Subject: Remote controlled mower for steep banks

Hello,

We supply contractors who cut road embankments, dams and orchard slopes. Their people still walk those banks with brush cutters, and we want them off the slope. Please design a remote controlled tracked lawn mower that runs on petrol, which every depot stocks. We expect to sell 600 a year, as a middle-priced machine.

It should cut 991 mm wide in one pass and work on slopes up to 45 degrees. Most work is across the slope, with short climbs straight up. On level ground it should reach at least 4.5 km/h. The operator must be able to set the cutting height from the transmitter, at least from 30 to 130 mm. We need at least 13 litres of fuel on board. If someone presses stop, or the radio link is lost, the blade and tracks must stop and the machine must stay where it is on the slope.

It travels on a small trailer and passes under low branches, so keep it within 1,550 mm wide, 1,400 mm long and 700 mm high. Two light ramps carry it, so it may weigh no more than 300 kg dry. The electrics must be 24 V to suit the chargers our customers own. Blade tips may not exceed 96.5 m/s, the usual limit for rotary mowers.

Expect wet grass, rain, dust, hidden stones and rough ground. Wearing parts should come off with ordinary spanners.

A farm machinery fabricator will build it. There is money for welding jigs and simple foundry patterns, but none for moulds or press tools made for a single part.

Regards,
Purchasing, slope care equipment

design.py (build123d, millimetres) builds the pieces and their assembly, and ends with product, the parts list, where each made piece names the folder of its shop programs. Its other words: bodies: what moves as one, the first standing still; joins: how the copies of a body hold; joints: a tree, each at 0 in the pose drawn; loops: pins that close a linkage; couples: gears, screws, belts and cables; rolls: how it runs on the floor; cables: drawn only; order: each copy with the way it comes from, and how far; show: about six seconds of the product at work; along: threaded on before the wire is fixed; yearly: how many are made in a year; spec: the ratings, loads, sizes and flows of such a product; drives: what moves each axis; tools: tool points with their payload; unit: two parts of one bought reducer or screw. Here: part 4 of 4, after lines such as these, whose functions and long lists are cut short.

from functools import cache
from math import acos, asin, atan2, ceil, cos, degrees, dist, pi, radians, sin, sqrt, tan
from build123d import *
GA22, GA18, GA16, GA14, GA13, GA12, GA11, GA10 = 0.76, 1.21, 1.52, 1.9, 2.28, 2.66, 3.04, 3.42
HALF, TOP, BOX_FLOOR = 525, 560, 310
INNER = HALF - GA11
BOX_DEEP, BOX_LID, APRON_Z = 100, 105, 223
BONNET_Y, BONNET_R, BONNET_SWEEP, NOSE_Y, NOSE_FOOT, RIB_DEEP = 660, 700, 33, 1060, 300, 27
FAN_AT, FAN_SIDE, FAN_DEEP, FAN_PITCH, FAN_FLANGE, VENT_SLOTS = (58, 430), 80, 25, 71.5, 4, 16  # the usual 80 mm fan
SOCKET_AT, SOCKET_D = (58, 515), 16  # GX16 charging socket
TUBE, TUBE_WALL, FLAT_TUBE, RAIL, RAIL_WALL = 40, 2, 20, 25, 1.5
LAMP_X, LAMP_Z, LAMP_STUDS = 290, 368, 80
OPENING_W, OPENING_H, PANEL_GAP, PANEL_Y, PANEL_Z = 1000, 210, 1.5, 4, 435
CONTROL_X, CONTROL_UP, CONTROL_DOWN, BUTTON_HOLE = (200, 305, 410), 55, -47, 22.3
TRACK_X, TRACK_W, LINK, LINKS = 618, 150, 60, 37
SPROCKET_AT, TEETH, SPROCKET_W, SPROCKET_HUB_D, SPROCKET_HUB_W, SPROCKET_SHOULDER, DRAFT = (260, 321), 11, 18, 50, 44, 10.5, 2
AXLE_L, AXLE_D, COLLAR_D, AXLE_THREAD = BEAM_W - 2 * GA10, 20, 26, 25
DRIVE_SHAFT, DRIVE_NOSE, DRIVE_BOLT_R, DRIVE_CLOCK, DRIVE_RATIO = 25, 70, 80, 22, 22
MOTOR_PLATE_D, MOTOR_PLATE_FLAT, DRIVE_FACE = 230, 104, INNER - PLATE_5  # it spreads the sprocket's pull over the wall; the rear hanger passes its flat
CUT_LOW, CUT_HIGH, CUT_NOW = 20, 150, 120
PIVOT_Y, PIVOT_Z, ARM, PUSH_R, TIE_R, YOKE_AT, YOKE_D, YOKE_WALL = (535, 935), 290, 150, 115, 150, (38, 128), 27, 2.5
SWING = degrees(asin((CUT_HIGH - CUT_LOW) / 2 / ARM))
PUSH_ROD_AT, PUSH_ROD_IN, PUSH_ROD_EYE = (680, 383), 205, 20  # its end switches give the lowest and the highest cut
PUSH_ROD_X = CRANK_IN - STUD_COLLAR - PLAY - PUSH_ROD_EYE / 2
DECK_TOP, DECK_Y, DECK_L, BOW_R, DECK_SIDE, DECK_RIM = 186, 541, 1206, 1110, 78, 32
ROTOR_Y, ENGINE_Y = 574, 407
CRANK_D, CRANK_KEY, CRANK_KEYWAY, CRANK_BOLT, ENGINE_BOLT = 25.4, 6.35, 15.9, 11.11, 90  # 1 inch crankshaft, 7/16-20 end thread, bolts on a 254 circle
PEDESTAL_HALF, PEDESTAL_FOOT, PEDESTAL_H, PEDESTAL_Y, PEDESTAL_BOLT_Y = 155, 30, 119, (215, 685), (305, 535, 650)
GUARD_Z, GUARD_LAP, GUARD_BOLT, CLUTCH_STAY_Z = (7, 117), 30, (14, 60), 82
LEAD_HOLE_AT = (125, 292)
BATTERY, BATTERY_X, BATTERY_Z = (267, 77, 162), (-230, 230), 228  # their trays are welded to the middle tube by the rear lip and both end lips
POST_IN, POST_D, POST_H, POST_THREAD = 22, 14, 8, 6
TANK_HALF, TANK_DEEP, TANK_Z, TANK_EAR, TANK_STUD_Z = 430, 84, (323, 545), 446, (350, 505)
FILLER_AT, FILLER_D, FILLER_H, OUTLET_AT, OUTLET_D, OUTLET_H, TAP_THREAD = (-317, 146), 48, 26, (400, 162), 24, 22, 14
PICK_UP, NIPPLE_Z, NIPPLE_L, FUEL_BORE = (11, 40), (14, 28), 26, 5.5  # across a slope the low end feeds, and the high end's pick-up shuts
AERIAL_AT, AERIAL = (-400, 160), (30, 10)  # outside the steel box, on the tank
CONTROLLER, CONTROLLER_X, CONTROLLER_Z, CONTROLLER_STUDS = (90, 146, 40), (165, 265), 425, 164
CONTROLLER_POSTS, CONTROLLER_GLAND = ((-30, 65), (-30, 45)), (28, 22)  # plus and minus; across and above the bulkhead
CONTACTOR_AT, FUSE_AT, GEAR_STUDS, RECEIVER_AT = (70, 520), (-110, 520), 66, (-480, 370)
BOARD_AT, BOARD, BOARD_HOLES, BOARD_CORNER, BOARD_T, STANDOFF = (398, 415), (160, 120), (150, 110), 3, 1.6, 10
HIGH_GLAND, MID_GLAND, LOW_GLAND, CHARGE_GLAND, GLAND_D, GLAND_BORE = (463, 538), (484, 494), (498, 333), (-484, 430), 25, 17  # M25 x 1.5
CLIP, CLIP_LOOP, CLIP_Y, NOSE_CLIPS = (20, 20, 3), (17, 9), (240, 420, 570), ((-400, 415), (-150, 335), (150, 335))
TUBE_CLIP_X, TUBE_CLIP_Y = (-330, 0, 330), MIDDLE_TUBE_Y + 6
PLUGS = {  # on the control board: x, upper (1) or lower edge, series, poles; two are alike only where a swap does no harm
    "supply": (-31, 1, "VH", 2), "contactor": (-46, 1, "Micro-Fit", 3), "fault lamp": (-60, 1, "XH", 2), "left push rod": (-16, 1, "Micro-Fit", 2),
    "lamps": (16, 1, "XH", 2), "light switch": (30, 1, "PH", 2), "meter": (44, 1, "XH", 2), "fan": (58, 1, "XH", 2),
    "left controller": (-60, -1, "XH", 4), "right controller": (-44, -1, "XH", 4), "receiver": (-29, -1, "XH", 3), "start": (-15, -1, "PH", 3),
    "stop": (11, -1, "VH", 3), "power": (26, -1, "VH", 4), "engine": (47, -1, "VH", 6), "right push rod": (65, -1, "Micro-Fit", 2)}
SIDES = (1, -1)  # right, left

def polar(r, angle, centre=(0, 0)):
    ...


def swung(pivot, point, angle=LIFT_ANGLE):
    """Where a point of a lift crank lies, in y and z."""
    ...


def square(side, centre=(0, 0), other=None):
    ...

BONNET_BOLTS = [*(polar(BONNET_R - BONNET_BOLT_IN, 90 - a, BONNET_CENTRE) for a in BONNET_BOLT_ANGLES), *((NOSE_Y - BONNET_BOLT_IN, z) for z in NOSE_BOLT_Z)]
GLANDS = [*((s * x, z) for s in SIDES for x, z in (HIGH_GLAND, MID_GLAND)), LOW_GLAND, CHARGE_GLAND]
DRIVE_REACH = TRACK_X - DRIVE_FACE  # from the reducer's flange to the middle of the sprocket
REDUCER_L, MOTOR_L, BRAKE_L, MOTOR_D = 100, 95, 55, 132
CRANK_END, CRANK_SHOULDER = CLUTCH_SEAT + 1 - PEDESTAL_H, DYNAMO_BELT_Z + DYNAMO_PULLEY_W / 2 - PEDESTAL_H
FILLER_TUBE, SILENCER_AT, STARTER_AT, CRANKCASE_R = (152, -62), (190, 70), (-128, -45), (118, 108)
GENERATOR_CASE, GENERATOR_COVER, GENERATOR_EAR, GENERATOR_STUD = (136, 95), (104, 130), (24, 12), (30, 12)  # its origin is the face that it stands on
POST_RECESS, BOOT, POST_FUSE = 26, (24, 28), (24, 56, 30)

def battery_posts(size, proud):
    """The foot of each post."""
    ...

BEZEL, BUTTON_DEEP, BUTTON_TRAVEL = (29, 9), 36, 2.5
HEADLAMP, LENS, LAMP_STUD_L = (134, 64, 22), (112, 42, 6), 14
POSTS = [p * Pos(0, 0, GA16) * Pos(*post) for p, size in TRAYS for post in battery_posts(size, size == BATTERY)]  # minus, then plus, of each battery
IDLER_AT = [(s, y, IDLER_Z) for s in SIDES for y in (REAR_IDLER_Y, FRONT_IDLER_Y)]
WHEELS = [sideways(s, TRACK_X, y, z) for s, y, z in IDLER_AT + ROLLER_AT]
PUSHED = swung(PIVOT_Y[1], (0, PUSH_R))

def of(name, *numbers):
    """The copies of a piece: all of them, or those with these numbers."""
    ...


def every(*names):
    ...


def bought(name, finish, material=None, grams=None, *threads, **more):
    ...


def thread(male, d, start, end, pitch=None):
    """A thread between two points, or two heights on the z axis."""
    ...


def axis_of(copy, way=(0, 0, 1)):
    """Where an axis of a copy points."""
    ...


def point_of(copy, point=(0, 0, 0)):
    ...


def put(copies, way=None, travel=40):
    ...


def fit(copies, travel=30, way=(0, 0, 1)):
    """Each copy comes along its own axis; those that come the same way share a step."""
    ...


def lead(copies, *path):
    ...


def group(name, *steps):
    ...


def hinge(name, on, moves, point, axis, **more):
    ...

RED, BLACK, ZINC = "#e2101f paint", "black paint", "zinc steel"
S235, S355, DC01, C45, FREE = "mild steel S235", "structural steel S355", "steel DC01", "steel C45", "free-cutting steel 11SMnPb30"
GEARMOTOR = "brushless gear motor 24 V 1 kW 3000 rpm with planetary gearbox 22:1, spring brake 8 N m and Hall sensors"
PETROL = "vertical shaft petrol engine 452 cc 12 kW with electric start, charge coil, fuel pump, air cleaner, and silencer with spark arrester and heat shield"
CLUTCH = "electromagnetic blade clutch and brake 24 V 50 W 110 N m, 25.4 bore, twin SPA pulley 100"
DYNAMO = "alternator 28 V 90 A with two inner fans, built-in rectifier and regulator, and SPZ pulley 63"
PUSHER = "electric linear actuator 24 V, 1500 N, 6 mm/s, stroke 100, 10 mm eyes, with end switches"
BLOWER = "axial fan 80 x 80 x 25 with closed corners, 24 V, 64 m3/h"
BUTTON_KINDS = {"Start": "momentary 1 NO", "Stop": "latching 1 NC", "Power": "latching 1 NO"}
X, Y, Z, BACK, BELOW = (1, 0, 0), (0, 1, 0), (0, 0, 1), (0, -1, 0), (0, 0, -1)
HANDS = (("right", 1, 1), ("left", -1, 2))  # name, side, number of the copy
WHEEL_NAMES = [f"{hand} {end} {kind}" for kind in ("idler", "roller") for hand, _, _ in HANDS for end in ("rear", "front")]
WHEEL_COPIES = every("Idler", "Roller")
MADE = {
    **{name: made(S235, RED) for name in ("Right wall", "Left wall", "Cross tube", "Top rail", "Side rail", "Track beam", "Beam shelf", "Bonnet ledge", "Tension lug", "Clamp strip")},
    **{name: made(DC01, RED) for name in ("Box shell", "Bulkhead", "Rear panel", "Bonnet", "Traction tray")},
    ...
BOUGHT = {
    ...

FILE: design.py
    "Spindle circlip": bought("bore circlip DIN 472 62 x 2, groove 65 x 2.15", "blackened steel", "spring steel", 11, flexible=True),
    "Wheel bearing inner": bought("sealed ball bearing 6204-2RS, 20 x 47 x 14", "steel", "bearing steel", 32),
    "Wheel bearing outer": bought("sealed ball bearing 6204-2RS, 20 x 47 x 14", "steel", "bearing steel", 74),
    "Spindle bearing inner": bought("sealed ball bearing 6206-2RS, 30 x 62 x 16", "steel", "bearing steel", 65),
    "Spindle bearing outer": bought("sealed ball bearing 6206-2RS, 30 x 62 x 16", "steel", "bearing steel", 135),
    "Sprocket key": bought("parallel key DIN6885 A 8 x 7 x 32, steel C45", "steel", C45),
    "Spindle key": bought("parallel key DIN6885 A 8 x 7 x 32, steel C45", "steel", C45),
    "Crank key": bought("parallel key 1/4 inch square x 76, round ends, steel C45", "steel", C45),
    "Pivot washer": bought("large or penny washer ISO7093 M12, 37 x 3, zinc steel", ZINC, "steel"),
    "Pivot shim": bought("shim ring DIN 988 20 x 28 x 1, stainless", "steel", "stainless steel"),
    "Pin shim": bought("small washer ISO 7092 M12, 13 x 20 x 2, zinc steel", ZINC, "steel"),
    "Tube plug": bought("ribbed end plug for 27 x 2.5 round tube", "black plastic", "LDPE", 2, flexible=True),
    "Pivot bush": bought("flanged plain bush 20 x 23 x 11, flange 30, plastic", "dark grey plastic", "filled pa6 with solid lubricant", 2),
    "Pin bush": bought("flanged plain bush 12 x 14 x 10, flange 20, plastic", "dark grey plastic", "filled pa6 with solid lubricant", 1),
    "Track": bought(f"rubber track belt {TRACK_W} x {LINK} x {LINKS} with steel cords and drive bars", "#38383b rubber", "rubber", 8000),
    "Reducer": bought(GEARMOTOR, BLACK, "aluminium", 2200, *(thread(False, 8, (*polar(DRIVE_BOLT_R, 90 * k), 0), (*polar(DRIVE_BOLT_R, 90 * k), -12)) for k in range(4))),
    "Reducer output": bought(GEARMOTOR, "steel", "steel", 2000, thread(False, 10, DRIVE_REACH + SPROCKET_HUB_W / 2 - 1, DRIVE_REACH + SPROCKET_HUB_W / 2 - 1 - AXLE_THREAD)),
    "Drive motor": bought(GEARMOTOR, "aluminium", "aluminium", 3000),
    "Drive rotor": bought(GEARMOTOR, "steel", "steel", 1500),
    "Drive brake": bought(GEARMOTOR, BLACK, "steel", 1100),
    "Push rod case": bought(PUSHER, "aluminium", "aluminium and zinc", 750),
    "Push rod": bought(PUSHER, "chrome", "stainless steel", 280),
    "Engine": bought(PETROL, "aluminium", "aluminium", 16200, *(thread(False, 10, (*p, 0), (*p, 24)) for p in square(2 * ENGINE_BOLT))),
    "Starter motor": bought(PETROL, BLACK, "steel", 1800),
    "Crankshaft": bought(PETROL, "dark grey paint", "steel", 9500, thread(False, CRANK_BOLT, CRANK_END, CRANK_END + 32, 1.27)),
    "Engine shroud": bought(PETROL, "#222226 plastic", "PP", 1800),
    "Fan ring": bought(PETROL, "#e03038 plastic", "PP", 80),
    "Oil cap": bought(PETROL, "yellow plastic", "PA6", 40),
    "Silencer": bought(PETROL, "dark grey paint", "steel", 2000),
    "Clutch rotor": bought(CLUTCH, ZINC, "steel", 2400),
    "Clutch field": bought(CLUTCH, BLACK, "steel", 1100),
    "Generator": bought(DYNAMO, "aluminium", "aluminium", 3600),
    "Generator rotor": bought(DYNAMO, ZINC, "steel", 2600),
    "Rotor belt": bought("cogged V-belt XPA 757, one of a matched pair", "black rubber", "rubber", 80),
    "Generator belt": bought("cogged V-belt XPZ 837", "black rubber", "rubber", 55),
    "Starter battery": bought("sealed lead starter battery 12 V 10 Ah, YT12B size", "black plastic", "lead and ABS", 3500),
    "Battery": bought("sealed lead traction battery 12 V 32 Ah, 6-EVF-32 size", "dark grey plastic", "lead and ABS", 9600,
                      *(thread(False, POST_THREAD, (x, y, z + POST_H), (x, y, z)) for x, y, z in battery_posts(BATTERY, True))),
    "Terminal boot": bought("push-on terminal boot for a 14 mm post and 16 mm2 cable", "black rubber", "rubber", 6),
    "Post fuse": bought("battery terminal fuse 200 A, 58 V, with its M6 screw and insulating cover", "red plastic", "PA6 and copper", 70, thread(True, POST_THREAD, 0, 1 - POST_H)),
    "Motor controller": bought("brushless motor controller 24 V 50 A, 100 A peak, with Hall inputs, and an enable input that also feeds its brake output", "aluminium", "aluminium", 650),
    "Contactor": bought("dc contactor 200 A, coil 24 V 8 W", "black plastic", "PA6 and copper", 350),
    "Main fuse": bought("fuse holder with a bolt-down fuse 150 A and two blade fuses 15 A, 32 V", "black plastic", "PA6 and copper", 90),
    "Receiver": bought("radio receiver 2.4 GHz, 10 channels, 5 V, aerial socket, serial output with failsafe", "black plastic", "ABS", 18),
    "Fan": bought(BLOWER, "black plastic", "pbt, glass-filled", 43.5),
    "Fan rotor": bought(BLOWER, "dark grey plastic", "pbt, glass-filled", 30),
    "Filter": bought("fan filter guard for 80 mm fans", "black plastic", "ABS", 18),
    "Charging socket": bought("charging socket GX16, 2 poles, 7 A, with a flap", "black plastic", "zinc", 25, thread(True, SOCKET_D, 0, -16, 1)),
    "Socket nut": bought("panel nut M16 x 1", "chrome", "brass", None, thread(False, SOCKET_D, 0, 3, 1)),
    "Panel nut": bought("panel nut M22 x 1", "chrome", "brass", None, thread(False, 22, 0, 3, 1)),
    **{f"{name} button": bought(f"panel push button 22 mm, {kind}, 24 V 10 A", "chrome", "brass", 35, thread(True, 22, 0, -16, 1)) for name, kind in BUTTON_KINDS.items()},
    **{f"{name} cap": bought(f"panel push button 22 mm, {kind}, 24 V 10 A", "#c8102a plastic" if name == "Stop" else "#14a060 plastic", "PC", 3) for name, kind in BUTTON_KINDS.items()},
    "Fault lamp": bought("signal lamp 22 mm, red LED, 24 V 20 mA", "#c8102a plastic", "PC", 18, thread(True, 22, 0, -16, 1)),
    "Light switch": bought("rocker switch, snap-in 31 x 14, 24 V 10 A", "black plastic", "PA6", 9),
    "Rocker": bought("rocker switch, snap-in 31 x 14, 24 V 10 A", "red plastic", "PC", 1),
    "Meter": bought("battery meter 8 to 100 V, snap-in 58.5 x 28.5", "#38323a plastic", "ABS", 18),
    "Meter glass": bought("battery meter 8 to 100 V, snap-in 58.5 x 28.5", "#55565e plastic", "PC", 2),
    "Legend plate": bought("self-adhesive legend plate 40 x 23", "#f0dc14 plastic", "PET", 0.5),
    "Headlamp": bought("LED headlamp 24 V 10 W with two M6 studs", "#d8485a plastic", "PC", 190, *(thread(True, 6, (k * LAMP_STUDS / 2, 0, 0), (k * LAMP_STUDS / 2, 0, -LAMP_STUD_L)) for k in SIDES)),
    "Lens": bought("LED headlamp 24 V 10 W with two M6 studs", "#e4e4e0 plastic", "PC", 30),
}

WALLS = ["Right wall-1", "Left wall-1"]
WELDS = [  # MIG fillets; stitched on sheet
    *([wall, copy] for wall in WALLS for copy in every("Box shell", "Bulkhead", "Cross tube")),
    ["Box shell-1", "Bulkhead-1"], ["Cross tube-1", "Bulkhead-1"],
    *([tray, "Cross tube-3"] for tray in of("Traction tray")), *([ledge, "Top rail-1"] for ledge in of("Bonnet ledge")),
    *([tab, "Box shell-1"] for tab in of("Panel tab")),
    *(pair for wall, n in zip(WALLS, (1, 2)) for pair in (
        [f"Side rail-{n}", wall], [f"Side rail-{n}", "Top rail-1"], [f"Beam shelf-{n}", wall], [f"Beam shelf-{n}", f"Track beam-{n}"], [f"Motor plate-{n}", wall], [f"Post plate-{n}", wall],
        *(pair for k in (2 * n - 1, 2 * n) for pair in ([f"Gusset pad-{k}", wall], [f"Gusset-{k}", f"Gusset pad-{k}"], [f"Gusset-{k}", f"Beam shelf-{n}"])),
        *([lug, f"Track beam-{n}"] for lug in of("Tension lug", *range(4 * n - 3, 4 * n + 1))))),
    *([copy, "Tank wrap-1"] for copy in every("Tank back", "Tank end", "Filler neck", "Outlet boss")),
    *([end, "Tank back-1"] for end in of("Tank end")),
    *([copy, "Deck plate-1"] for copy in every("Deck rim", "Deck rib", "Deck stringer", "Hanger")),
    *([stringer, rib] for stringer in of("Deck stringer") for rib in of("Deck rib")),
    *([plate, "Yoke tube-1"] for plate in of("Front crank")),
    *([rib, "Bonnet-1"] for rib in of("Bonnet rib")),
    *zip(of("Jack lug"), 2 * ["Deck plate-1"] + 2 * ["Pedestal-1"]), ["Generator bracket-1", "Pedestal-1"],
    *([copy, "Deck plate-1"] for copy in every("Battery tray", "Pedestal nut")),  # spot and projection welds
]
CRANK_COPIES = ["Rear crank-1", "Front crank-1", "Rear crank-2", "Front crank-2"]
PRESSED = [
    *([copy, "Bulkhead-1"] for copy in every("Box stud", "Tank stud", "Standoff")),
    *zip(of("Tray stud"), (tray for tray in every("Traction tray", "Battery tray") for _ in SIDES)), *zip(of("Terminal boot"), of("Battery", 1, 1, 2)),
    *zip(of("Clinch nut"), 4 * ["Pedestal-1"] + 4 * ["Generator bracket-1"]), *zip(of("Rib nut"), (rib for rib in of("Bonnet rib") for _ in BONNET_BOLTS)),
    *([f"Wheel bearing outer-{2 * k + n}", wheel] for k, wheel in enumerate(WHEEL_COPIES) for n in (1, 2)),
    *([f"Spindle bearing {ring}-{n}", seat] for ring, seat in (("outer", "Spindle housing-1"), ("inner", "Spindle-1")) for n in (1, 2)),
    *zip(of("Pivot bush"), CRANK_COPIES), *zip(of("Pin bush"), 2 * CRANK_COPIES), *([plug, "Yoke tube-1"] for plug in of("Tube plug")),
]
SNAPPED = [*([copy, "Rear panel-1"] for copy in every("Light switch", "Meter")), ["Deck grommet-1", "Pedestal-1"], *([valve, "Tank wrap-1"] for valve in of("Vent valve"))]
GLUED = [["Bonnet liner-1", "Bonnet-1"], *zip(of("Legend plate"), 6 * ["Rear panel-1"] + ["Right wall-1"]),  # all but the liner are stuck on with adhesive tape
         ["Receiver-1", "Bulkhead-1"], ["Aerial-1", "Tank wrap-1"], *zip(of("Battery pad"), every("Battery strap", "Battery cover")),
         *zip(of("Cable clip"), [*(rail for rail in of("Side rail") for _ in CLIP_Y), *len(NOSE_CLIPS) * ["Bonnet-1"], *len(CLIP_Y) * ["Side rail-1"], *len(TUBE_CLIP_X) * ["Cross tube-3"]])]

BODIES = {
    "frame": every("Right wall", "Left wall"),
    **{f"{hand} sprocket": [f"{name}-{n}" for name in ("Sprocket", "Reducer output", "Sprocket key", "End washer", "End bolt")] for hand, _, n in HANDS},
    **{f"{hand} motor rotor": of("Drive rotor", n) for hand, _, n in HANDS},
    **{name: [WHEEL_COPIES[k], *of("Wheel bearing outer", 2 * k + 1, 2 * k + 2), *of("Wheel circlip", k + 1)] for k, name in enumerate(WHEEL_NAMES)},
    "yoke": [*every("Front crank", "Yoke tube", "Tube plug", "Crank stud"), *of("Pivot bush", 2, 4), *of("Pin bush", 2, 4, 6, 8), *of("Stud nut", 3, 4), *of("Eye nut", 3, 4)],
    **{f"{hand} rear crank": [*of("Rear crank", n), *of("Pivot bush", 2 * n - 1), *of("Pin bush", 2 * n - 1, 2 * n + 3)] for hand, _, n in HANDS},
    **{f"{hand} tie rod": [*of("Tie rod", n), *of("Link pin", 2 * n + 3, 2 * n + 4), *of("Pin shim", 2 * n - 1, 2 * n, 2 * n + 3, 2 * n + 4)] for hand, _, n in HANDS},
    **{f"{hand} push rod case": of("Push rod case", n) for hand, _, n in HANDS},
    **{f"{hand} push rod": of("Push rod", n) for hand, _, n in HANDS},
    "deck": [*every("Deck plate", "Deck rim", "Deck rib", "Deck stringer", "Hanger", "Glide", "Skirt", "Clamp strip", "Skirt bolt", "Skirt nut", "Spindle housing", "Housing bolt", "Spindle bearing outer", "Outer spacer",
                    "Spindle circlip", "Generator", "Generator bolt", "Generator nut", "Generator bracket", "Generator guard", "Jack lug", "Jack bolt", "Jack nut",
                    "Pedestal", "Clinch nut", "Pedestal bolt", "Pedestal nut", "Engine", "Starter motor", "Engine shroud", "Fan ring", "Oil cap", "Silencer", "Engine bolt",
                    "Clutch field", "Stay bolt", "Stay pin", "Rotor belt", "Generator belt", "Belt guard", "Guard bolt", "Deck grommet", "Battery tray", "Starter battery", "Battery cover"),
             *of("Link pin", 1, 2, 3, 4), *of("Battery pad", 3), *of("Tray stud", 5, 6), *of("Strap nut", 5, 6)],
    "crankshaft": every("Crankshaft", "Crank key", "Crank pulley", "Clutch rotor", "Crank bolt"),
    "rotor": [*every("Spindle", "Spindle bearing inner", "Inner spacer", "Spindle key", "Rotor pulley", "Blade carrier", "Carrier bolt", "Knife bush", "Knife bolt"), "End washer-3", "End bolt-3"],
    "first knife": of("Knife", 1),
    "second knife": of("Knife", 2),
    "generator rotor": of("Generator rotor"),
    "fan rotor": of("Fan rotor"),
    **{f"{name.lower()} button": of(f"{name} cap") for name in BUTTON_KINDS},
}

PUSH_NOW = dist(PUSHED, PUSH_ROD_AT)
PUSH_LOW, PUSH_HIGH = (dist(swung(PIVOT_Y[1], (0, PUSH_R), a), PUSH_ROD_AT) - PUSH_NOW for a in (SWING, -SWING))
JOINTS = [
    *(hinge(f"{hand} track", "frame", f"{hand} sprocket", point_of(f"Sprocket-{n}"), X) for hand, _, n in HANDS),
    *(hinge(f"{hand} motor", "frame", f"{hand} motor rotor", point_of(f"Drive rotor-{n}"), X) for hand, _, n in HANDS),
    *(hinge(name, "frame", name, point_of(copy), X) for name, copy in zip(WHEEL_NAMES, WHEEL_COPIES)),
    *(hinge(f"{hand} push rod eye", "frame", f"{hand} push rod case", point_of(f"Push rod case-{n}"), X) for hand, _, n in HANDS),
    *({"name": f"{hand} lift", "type": "slide", "on": f"{hand} push rod case", "moves": f"{hand} push rod", "at": point_of(f"Push rod-{n}"), "axis": axis_of(f"Push rod-{n}", Y),
       "range": [PUSH_LOW, PUSH_HIGH]} for hand, _, n in HANDS),
    hinge("yoke", "frame", "yoke", point_of("Front crank-1"), X),
    *(hinge(f"{hand} rear crank", "frame", f"{hand} rear crank", point_of(f"Rear crank-{n}"), X) for hand, _, n in HANDS),
    *(hinge(f"{hand} tie rod", "yoke", f"{hand} tie rod", point_of(f"Link pin-{2 * n + 4}"), X) for hand, _, n in HANDS),
    hinge("deck", "yoke", "deck", point_of("Link pin-2"), X),
    hinge("engine", "deck", "crankshaft", point_of("Crankshaft-1"), BELOW),  # clockwise, seen from above
    hinge("rotor", "deck", "rotor", point_of("Spindle-1"), BELOW),
    hinge("generator", "deck", "generator rotor", point_of("Generator-1"), BELOW),
    *(hinge(name, "rotor", name, point_of(copy), Z, holds_by="load") for name, copy in zip(("first knife", "second knife"), of("Knife"))),  # the spin throws them out, and a stone swings them back
    hinge("fan", "frame", "fan rotor", point_of("Fan-1"), X),
    *({"name": name.lower(), "type": "slide", "on": "frame", "moves": f"{name.lower()} button", "at": point_of(f"{name} cap-1"), "axis": list(Y), "range": [0, BUTTON_TRAVEL]} for name in BUTTON_KINDS),
]


def wheel_steps(k):
    n, way, wheel = k + 1, axis_of(WHEEL_COPIES[k]), WHEEL_COPIES[k]
    bearings = [put([f"Wheel bearing inner-{b}", f"Wheel bearing outer-{b}"], way, 45) for b in (2 * n - 1, 2 * n)]
    steps = group(WHEEL_NAMES[k], put([wheel]), *bearings, fit(of("Wheel circlip", n), 10), fit(of("Axle", n), 70, BELOW), fit(of("Axle spacer", n), 35)) + put([f"@{WHEEL_NAMES[k]}"], BELOW, 160)
    if k >= len(IDLER_AT):
        return steps + fit(of("Roller bolt", 2 * k - 7, 2 * k - 6), 22)
    for t in (2 * n - 1, 2 * n):
        steps += group(f"tensioner {t}", put(of("Tension block", t)), fit(of("Tension stud", t), 15), fit(of("Tension nut", 2 * t - 1), 45, BELOW))
        steps += put([f"@tensioner {t}"], axis_of(f"Tension stud-{t}", BELOW), 40) + fit(of("Idler bolt", t), 47) + fit(of("Tension nut", 2 * t), 30)
    return steps


def crank_steps(n, *shims):
    """A crank gets its bushes, and the post that it turns on."""
    return fit(of("Pivot bush", n) + of("Pin bush", n, n + 4), 12) + fit(shims, 10, BELOW) + fit(of("Pivot post", n), 16, BELOW)


def tray_steps(n, copy, way):
    """A tray gets its studs, and is welded in."""
    return group(f"tray {n}", put([copy]), fit(of("Tray stud", 2 * n - 1, 2 * n), 14, BELOW)) + put([f"@tray {n}"], way, 90)


def battery_steps(n, battery, band):
    """A battery is set in its tray and strapped down under its pad."""
    return (put([battery], Z, 90) + group(f"strap {n}", put([band]), put(of("Battery pad", n), BELOW, 110)) + put([f"@strap {n}"], Z, 110)
            + fit(of("Strap nut", 2 * n - 1, 2 * n), 12))


ORDER = [
    *group("bulkhead", put(of("Bulkhead")), fit(every("Box stud", "Tank stud", "Standoff"), 14, BELOW)), *put(["@bulkhead"]),
    *put(of("Cross tube", 1), Y), *put(of("Box shell"), BACK, 120), *put(of("Panel tab", 1, 2, 3), BELOW, 20), *put(of("Panel tab", 4, 5, 6), Z, 20),
    *put(of("Right wall"), X), *put(of("Cross tube", 2, 3), (-1, 0, 0)), *put(of("Left wall"), (-1, 0, 0)), *put(of("Side rail"), Z), *put(of("Top rail"), Z),
    *put(of("Bonnet ledge"), Y), *tray_steps(1, "Traction tray-1", Y), *tray_steps(2, "Traction tray-2", Y),
    *(step for hand, s, n in HANDS for step in (
        *group(f"{hand} beam", put(of("Track beam", n)), fit(of("Tension lug", *range(4 * n - 3, 4 * n + 1)), 20, X), put(of("Beam shelf", n), Z)),
        *put([f"@{hand} beam"], (s, 0, 0)), *put(of("Gusset pad", 2 * n - 1, 2 * n), (s, 0, 0)), *put(of("Gusset", 2 * n - 1, 2 * n), (s, 0, 0)), *put(of("Motor plate", n), (-s, 0, 0)),
        *put(of("Post plate", n), (-s, 0, 0)))),
    *fit(of("Cable gland"), 200),
    *(step for nut, (x, z) in zip(of("Gland nut"), GLANDS) for step in lead([nut], (0, -20, 0), (-x / 10, 0, (PANEL_Z - z) / 2), (0, -100, 0))), *fit(of("Cable clip", *range(1, 7), *range(10, 16)), 15),
    *group("tank", put(of("Tank wrap")), put(of("Filler neck"), Z), put(of("Outlet boss"), BELOW), put(of("Tank end"), BACK, 90), put(of("Tank back"), BACK)),
    *lead(["@tank"], (0, 35, 0), (0, 0, 300)), *fit(of("Tank nut"), 12), *fit(of("Tap seal"), 10), *fit(every("Fuel tap", "Fuel elbow"), 42), *fit(of("Vent valve"), 28), *fit(of("Aerial"), 15),
    *put(every("Fuel cap", "Cap keys"), Z),
    *(step for k in range(len(WHEELS)) for step in wheel_steps(k)),
    *(step for _, s, n in HANDS for step in lead([f"{name}-{n}" for name in ("Reducer", "Reducer output", "Drive motor", "Drive rotor", "Drive brake")], (-70 * s, 0, 0), (0, 16, 0), (-60 * s, 0, 0))),
    *fit(of("Drive bolt"), 22), *fit(of("Sprocket key"), 8), *fit(of("Sprocket"), 50), *fit(of("End washer", 1, 2), 10), *fit(of("End bolt", 1, 2), 27),
    *group("yoke", put(of("Yoke tube")), put(of("Front crank", 1), X), put(of("Front crank", 2), (-1, 0, 0)), fit(of("Tube plug"), 16), crank_steps(2), crank_steps(4),
           fit(of("Crank stud"), 25), fit(of("Stud nut", 3, 4), 16)), *put(["@yoke"], Z, 300),
    *(step for hand, s, n in HANDS for step in (*group(f"{hand} crank", put(of("Rear crank", n)), crank_steps(2 * n - 1, f"Pivot shim-{n}")), *put([f"@{hand} crank"], (-s, 0, 0)))),
    *fit(of("Pivot bolt"), 57), *fit(of("Pivot shim", 3, 4), 27), *fit(of("Pivot washer"), 25), *fit(of("Pivot nut"), 22),
    *put(of("Tie rod"), Z, 40), *put(of("Pin shim"), Z, 40), *fit(of("Link pin", 5, 6, 7, 8), 28), *fit(of("Push rod post"), 10), *fit(of("Post stud"), 47), *fit(of("Stud nut", 1, 2), 16),
    *(step for _, s, n in HANDS for step in lead([f"Push rod case-{n}", f"Push rod-{n}"], (-50 * s, 0, 0), (0, 0, 50), (0, 30, 0), (0, 0, 200))), *fit(of("Eye nut"), 14),
    *({"put": [track], "in_place": "wound"} for track in of("Track")),  # an endless track is slipped over from the side with its idlers run in
    *group("deck",
           put(of("Deck plate")), fit(of("Pedestal nut"), 10), put(of("Deck rim"), BELOW), put(of("Deck rib"), BELOW, 90), put(of("Deck stringer"), BELOW, 90), put(of("Hanger"), Z, 60),
           put(of("Jack lug", 1, 2), Z), tray_steps(3, "Battery tray-1", Z), fit(of("Glide"), 11),
           fit(of("Skirt"), 20, BACK), *(fit([strip], 20, BACK) for strip in of("Clamp strip")), fit(of("Skirt bolt"), 22), fit(of("Skirt nut"), 12),
           group("spindle housing", put(of("Spindle housing")), put(of("Spindle bearing inner", 1) + of("Spindle bearing outer", 1), Z, 70), put(of("Outer spacer"), Z, 50), put(of("Inner spacer"), Z, 50),
                 put(of("Spindle bearing inner", 2) + of("Spindle bearing outer", 2), Z, 30), put(of("Spindle circlip"), Z, 10)),
           put(["@spindle housing"], Z, 45), fit(of("Housing bolt"), 18), put(of("Spindle"), BELOW, 110),
           put(of("Spindle key"), X, 5), put(of("Rotor pulley"), Z, 50), fit(of("End washer", 3), 10), fit(of("End bolt", 3), 27),
           group("engine", put(of("Pedestal")), put(of("Generator bracket"), Z), fit(of("Clinch nut"), 6), put(of("Jack lug", 3, 4), Z), fit(of("Deck grommet"), 10),
                 put(every("Engine", "Starter motor", "Crankshaft", "Engine shroud", "Fan ring", "Oil cap", "Silencer"), Z, 130), fit(of("Engine bolt"), 27), put(of("Crank key"), X, 8),
                 put(of("Crank pulley"), BELOW, 110), put(every("Generator", "Generator rotor"), Z, 30), fit(of("Generator bolt"), 27), fit(of("Generator nut"), 14),
                 [{"put": of("Generator belt"), "in_place": "wound"}],  # endless: laid on before the clutch, with the generator slid in; a new one passes over the clutch once the stay pin is out
                 fit(of("Stay pin"), 10), fit(of("Stay bolt"), 18), put(every("Clutch rotor", "Clutch field"), BELOW, 100), fit(of("Crank bolt"), 42)),
           put(["@engine"], Z, 132), fit(of("Pedestal bolt"), 22),
           [{"put": [belt], "in_place": "wound"} for belt in of("Rotor belt", 2, 1)],  # endless: passed under the clutch and over the rotor's pulley with the pedestal slid forward
           fit(of("Belt guard"), 35, BACK), lead(of("Generator guard"), (0, 0, -36), (-60, 0, 0), (0, -600, 0)), fit(of("Guard bolt"), 12), fit(of("Jack bolt"), 102), lead(of("Jack nut"), (0, 28, 0), (0, 0, 80), (0, -380, 0)),
           battery_steps(3, "Starter battery-1", "Battery cover-1"),
           group("blade", put(of("Blade carrier")), put(of("Knife"), BELOW), put(of("Knife bush"), BELOW, 20), fit(of("Knife bolt"), 22)),
           put(["@blade"], BELOW, 60), fit(of("Carrier bolt"), 22)),
    *put(["@deck"], BELOW, 560), *fit(of("Link pin", 1, 2, 3, 4), 28),
    *battery_steps(1, "Battery-1", "Battery strap-1"), *battery_steps(2, "Battery-2", "Battery strap-2"), *fit(every("Terminal boot", "Post fuse"), 12),
    *group("fan", put(every("Fan", "Fan rotor")), fit(of("Fan screw"), 42)), *lead(["@fan"], (-16, 0, 0), (0, -12, 0), (-24, 0, 0), (0, -110, 0)), *fit(of("Vent nut", 1, 2, 3, 4), 14),
    *fit(of("Filter"), 10), *fit(of("Filter screw"), 18), *lead(of("Vent nut", 5, 6, 7, 8), (40, 0, 0), (0, -120, 0)),
    *fit(of("Charging socket"), 18), *lead(of("Socket nut"), (40, 0, 0), (0, -90, 0)),
    *fit(every("Motor controller", "Main fuse", "Control board"), 110),
    *lead(of("Contactor"), (0, -15, 0), (0, 0, -6), (0, -100, 0)), *lead(of("Receiver"), (15, -15, 0), (0, -100, 0)), *fit(every("Box nut", "Board screw"), 110),
    *group("panel", put(of("Rear panel")), *(put(every(*names), BACK, 40) for names in (
        ("Start button", "Start cap"), ("Stop button", "Stop cap"), ("Power button", "Power cap"), ("Fault lamp",), ("Light switch", "Rocker"), ("Meter", "Meter glass"))),
        fit(of("Panel nut"), 40), fit(of("Legend plate", 1, 2, 3, 4, 5, 6), 10)),
    *put(["@panel"], BACK, 60), *fit(of("Panel screw"), 12), *fit(of("Legend plate", 7), 10),
    *group("bonnet", put(of("Bonnet")),
           *(group(f"{hand} rib", put(of("Bonnet rib", n)), fit(of("Rib nut", *range(5 * n - 4, 5 * n + 1)), 6)) + put([f"@{hand} rib"], (0, -0.6, -0.8)) for hand, _, n in HANDS),
           put(of("Bonnet liner"), BELOW), fit(of("Cable clip", 7, 8, 9), 15),
           *(put([f"Headlamp-{n}", f"Lens-{n}"], Y, 20) for n in (1, 2)), fit(of("Lamp nut"), 15)),
    *put(["@bonnet"], (0, 0.6, 0.8), 200), *fit(of("Bonnet bolt"), 14),
]


def cable(d, finish, *route):
    """A cable along corners, bent round each; a body's name begins the run that this body carries."""
    laid = [["frame"]]
    for item in route:
        laid.append([item]) if isinstance(item, str) else laid[-1].append(Vector(item))
    through = []
    for body, *corners in (run for run in laid if run[1:]):
        legs = [b - a for a, b in zip(corners, corners[1:])]
        room = [leg.length * (0.97 if k in (0, len(legs) - 1) else 0.48) for k, leg in enumerate(legs)]
        ways = [leg.normalized() for leg in legs]
        points = [(corners[0], ways[0])]
        for k, (a, b) in enumerate(zip(ways, ways[1:])):
            back = min(4 * d * tan(radians(a.get_angle(b)) / 2), room[k], room[k + 1])
            points += [(corners[k + 1] - a * back, a), (corners[k + 1] + b * back, b)]
        through += [[body, [round(v, 2) for v in p], [round(v, 4) for v in way]] for p, way in points + [(corners[-1], ways[-1])]]
    return {"d": d, "finish": finish, "through": through}


def plug(name, z, pole=0):
    """The start of a lead at its plug on the control board, and its first corner."""
    x, edge = BOARD_AT[0] + PLUGS[name][0] + pole, PLUGS[name][1]
    return (x, PLUG_Y, BOARD_AT[1] + edge * BOARD[1] / 2), (x, PLUG_Y, z)


def to_push_rod(hand, s):
    y, z = PUSH_ROD_AT
    return (s * ROD_LANE, 200, RAIL_LANE), (s * ROD_LANE, y - 80, RAIL_LANE), (s * PUSH_ROD_X, y - 60, z + 70), f"{hand} push rod case", (s * PUSH_ROD_X, y, z + 41), (s * PUSH_ROD_X, y + 14, z + 41)


def to_motor(s, gland):
    x, y = s * (DRIVE_FACE - REDUCER_L - MOTOR_L - 18), SPROCKET_AT[0]
    return (s * gland[0], 40, gland[1]), (s * gland[0], y, gland[1]), (x, y, 480), (x, y, SPROCKET_AT[1] + MOTOR_D / 2 + 9)


PLUS, MINUS, SHEATH, ORANGE, HOSE = "red plastic", "black plastic", "black rubber", "orange plastic", "#2a2a2e rubber"
PLUG_Y, BUTTON_Y, STUD_Y, LID_LANE, ROD_LANE, LAMP_LANE, LINK_LANE = 87, 34, 55, 550, 505.5, 513, 460
RAIL_LANE, NOSE_LANE, BATTERY_LANE = (face - CLIP[2] - CLIP_LOOP[1] / 2 for face in (TOP - RAIL, NOSE_Y - GA18, INNER - RAIL))
TUBE_LANE = APRON_Z + TUBE + CLIP[2] + CLIP_LOOP[1] / 2
(HIGH_X, HIGH_Z), (MID_X, MID_Z), (LOW_X, LOW_Z) = HIGH_GLAND, MID_GLAND, LOW_GLAND
POST_TOPS, GEAR_Z = [tuple((p * Pos(0, 0, POST_H)).position) for p in POSTS], CONTACTOR_AT[1]
STUD_X, (PLUS_Z, MINUS_Z) = [x + CONTROLLER_POSTS[0][0] for x in CONTROLLER_X], [CONTROLLER_Z + z for _, z in CONTROLLER_POSTS]
GLAND_X, GLAND_Y, GLAND_OUT = [x + CONTROLLER_GLAND[0] for x in CONTROLLER_X], BOX_DEEP - CONTROLLER_GLAND[1], CONTROLLER[1] / 2 + 2
UPPER_ROW, LOWER_ROW, SEAT = PANEL_Z + CONTROL_UP, PANEL_Z + CONTROL_DOWN, DECK_TOP + PEDESTAL_H


def above(point, z):
    return *point[:2], z


def from_batteries(k):
    """Along the right rail and in at its gland; k: the lead's place in the pair."""
    z = TOP - RAIL / 2 + k
    return (440, 715, LINK_LANE + 15 + 1.2 * k), (BATTERY_LANE - 12, 635, z - 30), (BATTERY_LANE, 592, z), (BATTERY_LANE, 228, z), (HIGH_X + k, 175, HIGH_Z + k), (HIGH_X + k, 140, HIGH_Z)


def to_generator(start, side):
    """Across the box from x = start, out at the left gland, and in a loop down to a stud of the generator."""
    x, z, stud = CHARGE_GLAND[0], CHARGE_GLAND[1] + 4.2 * side, point_of("Generator-1", (side * GENERATOR_STUD[0] / 2, 0, GENERATOR_COVER[1] + GENERATOR_STUD[1]))
    return (start, 62, z), (x, 62, z), (x, 215, z), (x + 20, 270, z + 25), "deck", (stud[0] - 60, stud[1] - 30, z + 80), above(stud, z + 80), stud


# Rails
#   24 V traction: two 12 V 32 Ah batteries in series, 200 A peak, through the 200 A fuse on their post, the 150 A fuse in the box and the contactor; 16 mm2
#   28 V charge: the generator with its own regulator, 90 A at 5300 rpm, to the fused side of the contactor; or the charging socket, 7 A, on a blade fuse
#   24 V control: a 15 A blade fuse, the power button, the control board; 8 A with everything on
#   24 V run: the control rail through the stop button; it feeds the contactor, the controllers' enable, the brakes, clutch, lift relays and ignition relay, so stop cuts every drive
#   5 V logic: the board's converter, 0.5 A, for its processor and the receiver
#   12 V start: the starter battery, charged by the engine's own coil; 120 A for the starter
# Loads and inputs
#   track motors, 50 A, 100 A peak, their Hall sensors and spring brakes, 0.8 A: each its own controller, by one orange cable
#   each controller's enable, which alone feeds its brake: two cores from the contactor's coil, so the brakes bite on stop even while the motors generate downhill
#   controllers: speed, reverse and fault lines from the board, four cores each
#   push rods, 1.5 A each, with their own end switches: relays K1 and K2, a lead to each
#   starter solenoid and ignition: relays K3 and K4; blade clutch and brake, 2.1 A: transistor Q1; all by the six-core engine harness
#   contactor coil, 0.35 A, with both brakes: transistor Q2; fan, 0.1 A, and fault lamp: transistors Q4 and Q3; headlamps, 0.85 A: the rocker switch
#   start button, stop button, receiver and battery voltage: inputs of the processor; the meter lies across the control rail
#   the aerial reaches the receiver by a coaxial lead; the headlamps', push rods' and engine's leads have a plug at the far end too
CABLES = [
    cable(8, PLUS, POST_TOPS[1], *(above(post, LINK_LANE) for post in POST_TOPS[1:3]), POST_TOPS[2]),
    cable(8, PLUS, point_of("Post fuse-1", (0, 30, POST_FUSE[2])), point_of("Post fuse-1", (0, 30, 75)), *from_batteries(4.2), (HIGH_X + 4.2, 22, HIGH_Z), (-175, 22, HIGH_Z), (-175, 69, GEAR_Z), (FUSE_AT[0] - 16, 69, GEAR_Z)),
    cable(8, MINUS, POST_TOPS[0], above(POST_TOPS[0], LINK_LANE), *((x, TUBE_CLIP_Y, z) for x, z in ((-400, LINK_LANE), (-400, TUBE_LANE), (400, TUBE_LANE), (400, LINK_LANE - 20))), *from_batteries(-4.2),
          (HIGH_X - 4.2, 33, HIGH_Z), (290, 33, HIGH_Z), (272, 52, MINUS_Z), (STUD_X[1] + 4, STUD_Y, MINUS_Z)),
    cable(8, PLUS, (FUSE_AT[0] + 16, 69, GEAR_Z), (-40, 69, GEAR_Z), (10, 42, GEAR_Z), (CONTACTOR_AT[0] - 15, 42, GEAR_Z)),
    cable(8, PLUS, (CONTACTOR_AT[0] + 15, 42, GEAR_Z), (108, 42, GEAR_Z - 4), (STUD_X[0] - 3, STUD_Y, PLUS_Z + 3)),
    *(cable(8, finish, (STUD_X[0] + 4, STUD_Y, z), (STUD_X[1] - 4, STUD_Y, z)) for finish, z in ((PLUS, PLUS_Z), (MINUS, MINUS_Z))),
    cable(13, ORANGE, (GLAND_X[1], GLAND_Y, CONTROLLER_Z + GLAND_OUT), (GLAND_X[1], GLAND_Y, LID_LANE), (385, 55, LID_LANE - 25), *to_motor(1, MID_GLAND)),
    cable(13, ORANGE, (GLAND_X[0], GLAND_Y, CONTROLLER_Z + GLAND_OUT), (GLAND_X[0], GLAND_Y, LID_LANE), (-300, 55, LID_LANE), *to_motor(-1, HIGH_GLAND)),
    cable(8, PLUS, (FUSE_AT[0] + 12, 69, GEAR_Z - 4), *to_generator(FUSE_AT[0] + 12, 1)),
    cable(8, MINUS, (STUD_X[0] - 4, STUD_Y, MINUS_Z), (100, STUD_Y, MINUS_Z), *to_generator(50, -1)),
    *(cable(3, SHEATH, (CONTACTOR_AT[0] + 21, y, GEAR_Z), (x - 8, y, GEAR_Z), (x - 8, 70, CONTROLLER_Z + CONTROLLER[1] / 2)) for x, y in zip(CONTROLLER_X, (70, 64))),
    cable(4, PLUS, *plug("supply", 546, -2), (300, 94, 546), (FUSE_AT[0] + 8, 94, 546), (FUSE_AT[0] + 8, 94, GEAR_Z + 13)),
    cable(4, MINUS, *plug("supply", 500, 2), (350, 55, 500), (335, 55, 455), (STUD_X[1], 55, 445), (STUD_X[1], STUD_Y, MINUS_Z - 4)),
    cable(3, PLUS, (16 - HALF, SOCKET_AT[0], SOCKET_AT[1] + 3), (-470, SOCKET_AT[0], SOCKET_AT[1] + 3), (-440, 80, 530), (FUSE_AT[0] - 24, 80, 530)),
    cable(3, MINUS, (16 - HALF, SOCKET_AT[0], SOCKET_AT[1] - 3), (-470, SOCKET_AT[0], SOCKET_AT[1] - 3), (-440, 30, 497), (40, 30, 497), (STUD_X[0], 30, MINUS_Z), (STUD_X[0], STUD_Y - 5, MINUS_Z)),
    cable(4, SHEATH, *plug("contactor", GEAR_Z), (CONTACTOR_AT[0] + 22, PLUG_Y, GEAR_Z)),
    cable(3, SHEATH, *plug("fault lamp", 514), (330, BUTTON_Y, 514), (CONTROL_X[0], BUTTON_Y, 514), (CONTROL_X[0], BUTTON_Y, UPPER_ROW + 10)),
    cable(4, SHEATH, *plug("light switch", UPPER_ROW + 3), (425, 45, UPPER_ROW), (CONTROL_X[1], 45, UPPER_ROW), (CONTROL_X[1], PANEL_Y + 22, UPPER_ROW)),
    cable(3, SHEATH, *plug("meter", UPPER_ROW - 3), (CONTROL_X[2] + 22, PANEL_Y + 14, UPPER_ROW - 6)),
    cable(3, SHEATH, *plug("fan", 485), (INNER - 6, FAN_AT[0], 485), (INNER - 6, FAN_AT[0], FAN_AT[1] + FAN_SIDE / 2)),
    *(cable(4, SHEATH, *plug(f"{hand} controller", z), (x, GLAND_Y, z), (x, GLAND_Y, CONTROLLER_Z - GLAND_OUT)) for hand, x, z in zip(("left", "right"), GLAND_X, (324, 333))),
    cable(3, SHEATH, *plug("receiver", 317), (130, 15, 317), (RECEIVER_AT[0], 15, 317), (RECEIVER_AT[0], 92, 317), (RECEIVER_AT[0], 92, RECEIVER_AT[1] - 13)),
    *(cable(4, SHEATH, *plug(name, z), (BOARD_AT[0] + PLUGS[name][0], BUTTON_Y, z), (x, BUTTON_Y, z), (x, BUTTON_Y, LOWER_ROW - 10)) for name, x, z in zip(("start", "stop"), CONTROL_X, (330, 338))),
    cable(5, SHEATH, *plug("power", 333), (BOARD_AT[0] + PLUGS["power"][0], BUTTON_Y, 333), (CONTROL_X[2] + 3, BUTTON_Y, LOWER_ROW - 9.5)),
    cable(3, SHEATH, *((5.5 - MID_X, y, z) for y, z in ((92, RECEIVER_AT[1] + 13), (92, 405), (36, 425), (36, MID_Z), (AERIAL_AT[1], MID_Z))),
          *((x, AERIAL_AT[1], z) for x, z in ((-442, MID_Z), (-442, TANK_Z[1] + 5), (AERIAL_AT[0] - AERIAL[0] / 2, TANK_Z[1] + 5)))),
    cable(5, SHEATH, *plug("right push rod", LOW_Z + 5), (BOARD_AT[0] + PLUGS["right push rod"][0], 45, LOW_Z + 5), (LOW_X, 45, LOW_Z + 5), (LOW_X, 155, LOW_Z + 5), (LOW_X, 155, RAIL_LANE - 10), *to_push_rod("right", 1)),
    cable(5, SHEATH, *plug("left push rod", 548), (300, 95, 553), (-380, 95, 553), (-410, 70, MID_Z - 4), (-MID_X, 70, MID_Z - 4), (-MID_X, 155, MID_Z - 4), *to_push_rod("left", -1)),
    cable(4, SHEATH, *plug("lamps", 554), (300, 89, 554), (-400, 89, 554), (-430, 74, MID_Z + 4), (-MID_X, 74, MID_Z + 4), (-MID_X, 148, MID_Z + 4), (-LAMP_LANE, 185, RAIL_LANE),
          (-LAMP_LANE, 630, RAIL_LANE), (-505, 680, RAIL_LANE), (-505, 850, 522), (-505, 1015, 452), *((x, NOSE_LANE, NOSE_CLIPS[0][1]) for x in (-450, -LAMP_X)), (-LAMP_X, NOSE_LANE, LAMP_Z + 5.5)),
    cable(4, SHEATH, *((s * LAMP_X, NOSE_LANE, z) for s, z in ((-1, LAMP_Z - 5.5), (-1, NOSE_CLIPS[1][1]), (1, NOSE_CLIPS[1][1]), (1, LAMP_Z - 5.5)))),
    cable(8, SHEATH, *plug("engine", 323), (440, 26, 323), (LOW_X, 26, LOW_Z - 4), (LOW_X, 175, LOW_Z - 4), (LOW_X, 175, 420), (440, 230, 420), (440, 335, 415),
          "deck", (215, 322, SEAT + 120), (66.5, 322, SEAT + 120)),
    *(cable(2.5, finish, "deck", (51.5, 359.5, DECK_TOP + CLUTCH_STAY_Z + 2 * k), *((LEAD_HOLE_AT[0] - 1.5 * k, LEAD_HOLE_AT[1] + 5, z) for z in (DECK_TOP + CLUTCH_STAY_Z + 2 * k, SEAT + 60 - 2 * k)), (79.5, 334, SEAT + 60 - 2 * k))
      for finish, k in ((PLUS, 1), (MINUS, -1))),
    *(cable(7, finish, "deck", post, above(post, SEAT + 85), (x, 780 - k, SEAT + 85), (x, 700, SEAT + 85), (x - 62, 650, SEAT + 42), (x - 62, ENGINE_Y + STARTER_AT[1] + k, SEAT + 42))
      for finish, post, x, k in ((MINUS, POST_TOPS[4], -82, 27.5), (PLUS, POST_TOPS[5], -73, 31))),

    # Fuel hoses; a spring clip holds each end
    cable(11, HOSE, *(point_of("Fuel elbow-1", (0, y, NIPPLE_Z[0])) for y in (NIPPLE_L, 80)), *((s * 250, 128, APRON_Z + TUBE + 5.5) for s in SIDES), *(point_of("Fuel tap-1", (0, y, NIPPLE_Z[0])) for y in (80, NIPPLE_L))),
    cable(11, HOSE, *(point_of("Fuel tap-1", (x, y, NIPPLE_Z[1])) for x, y in ((0, NIPPLE_L), (0, 175), (55, 175))),
          "deck", (-180, 345, SEAT + 75), (-178, 490, SEAT + 75), (-255, 535, SEAT + 86), (-255, ENGINE_Y + 175, SEAT + 86), (-190, ENGINE_Y + 175, SEAT + 86)),
]

product = {
    "name": "Remote controlled tracked lawn mower",
    "yearly": 600,
    "pieces": {**{name: {"folder": name.lower().replace(" ", "_"), **piece} for name, piece in MADE.items()}, **BOUGHT},
    "bodies": BODIES,
    "joins": [[*pair, kind] for kind, pairs in (("weld", WELDS), ("press", PRESSED), ("glue", GLUED), ("snap", SNAPPED)) for pair in pairs],
    "joints": JOINTS,
    "loops": [{"between": between, "at": point_of(copy), "axis": X} for hand, _, n in HANDS for between, copy in (
        ([f"{hand} push rod", "yoke"], f"Crank stud-{n}"), ([f"{hand} tie rod", f"{hand} rear crank"], f"Link pin-{2 * n + 3}"), (["deck", f"{hand} rear crank"], f"Link pin-{2 * n - 1}"))],
    "couples": [
        *({"follows": f"{hand} motor", "drive": f"{hand} track", "ratio": DRIVE_RATIO, "between": [f"Drive rotor-{n}", f"Reducer output-{n}"], "unit": True} for hand, _, n in HANDS),
        *({"follows": name, "drive": f"{hand} track", "between": [copy, f"Sprocket-{n}"], "belt": f"Track-{n}"} for hand, _, n in HANDS for name, copy in zip(WHEEL_NAMES, WHEEL_COPIES) if name.startswith(hand)),
        {"follows": "rotor", "drive": "engine", "between": ["Rotor pulley-1", "Clutch rotor-1"], "belt": "Rotor belt-1"},  # with the clutch engaged; let go, it brakes the rotor
        {"follows": "generator", "drive": "engine", "between": ["Generator rotor-1", "Crank pulley-1"], "belt": "Generator belt-1"}],
    "rolls": {"along": Y, "wheels": [[f"{hand} track", f"Sprocket-{n}"] for hand, _, n in HANDS]},
    "drives": [
        *({"joint": f"{hand} track", "by": [f"Drive motor-{n}", f"Reducer output-{n}"], "rated": 63, "peak": 126, "speed": 818, "brake": True} for hand, _, n in HANDS),  # straight up 45 degrees takes 108, for a short time; parked there it takes 100, and the brake holds 176
        *({"joint": f"{hand} lift", "by": [f"Push rod case-{n}", f"Push rod-{n}"], "rated": 1500, "peak": 1500, "speed": 6, "brake": True} for hand, _, n in HANDS),  # the screw locks itself
        {"joint": "engine", "by": ["Engine-1", "Crankshaft-1"], "rated": 30, "peak": 32, "speed": 18000}],
    "tools": [{"on": "Spindle-1", "at": [0, ROTOR_Y, CUT_NOW], "payload_kg": 0}],
    "cables": CABLES,
    "order": ORDER,
    "show": [{"move": {"start": BUTTON_TRAVEL}, "seconds": 0.3}, {"move": {"start": 0, "engine": 720, "fan": 720}, "seconds": 0.7},
             {"move": {"right lift": -50, "left lift": -50, "engine": 1800, "fan": 1800}, "seconds": 1.5, "steady": True},
             {"move": {"roll": 700, "engine": 3600, "fan": 3600}, "seconds": 2.5, "steady": True}, {"move": {"right lift": 0, "left lift": 0, "engine": 4320, "fan": 4320}, "seconds": 1}],
    "spec": {"size": [1388, 1234, 633], "grams": 264000, "volts": 24,
             "flows": [{"of": "petrol", "bar": 0, "in": point_of("Filler neck-1", (0, 0, FILLER_H - 3)), "out": point_of("Fuel tap-1", (0, NIPPLE_L - 2, NIPPLE_Z[1])), "bore": 4}],
             "loads": [*({"joint": f"{hand} track", "newton_metres": 126} for hand, _, _ in HANDS), {"joint": "rotor", "newton_metres": 53}]},
}
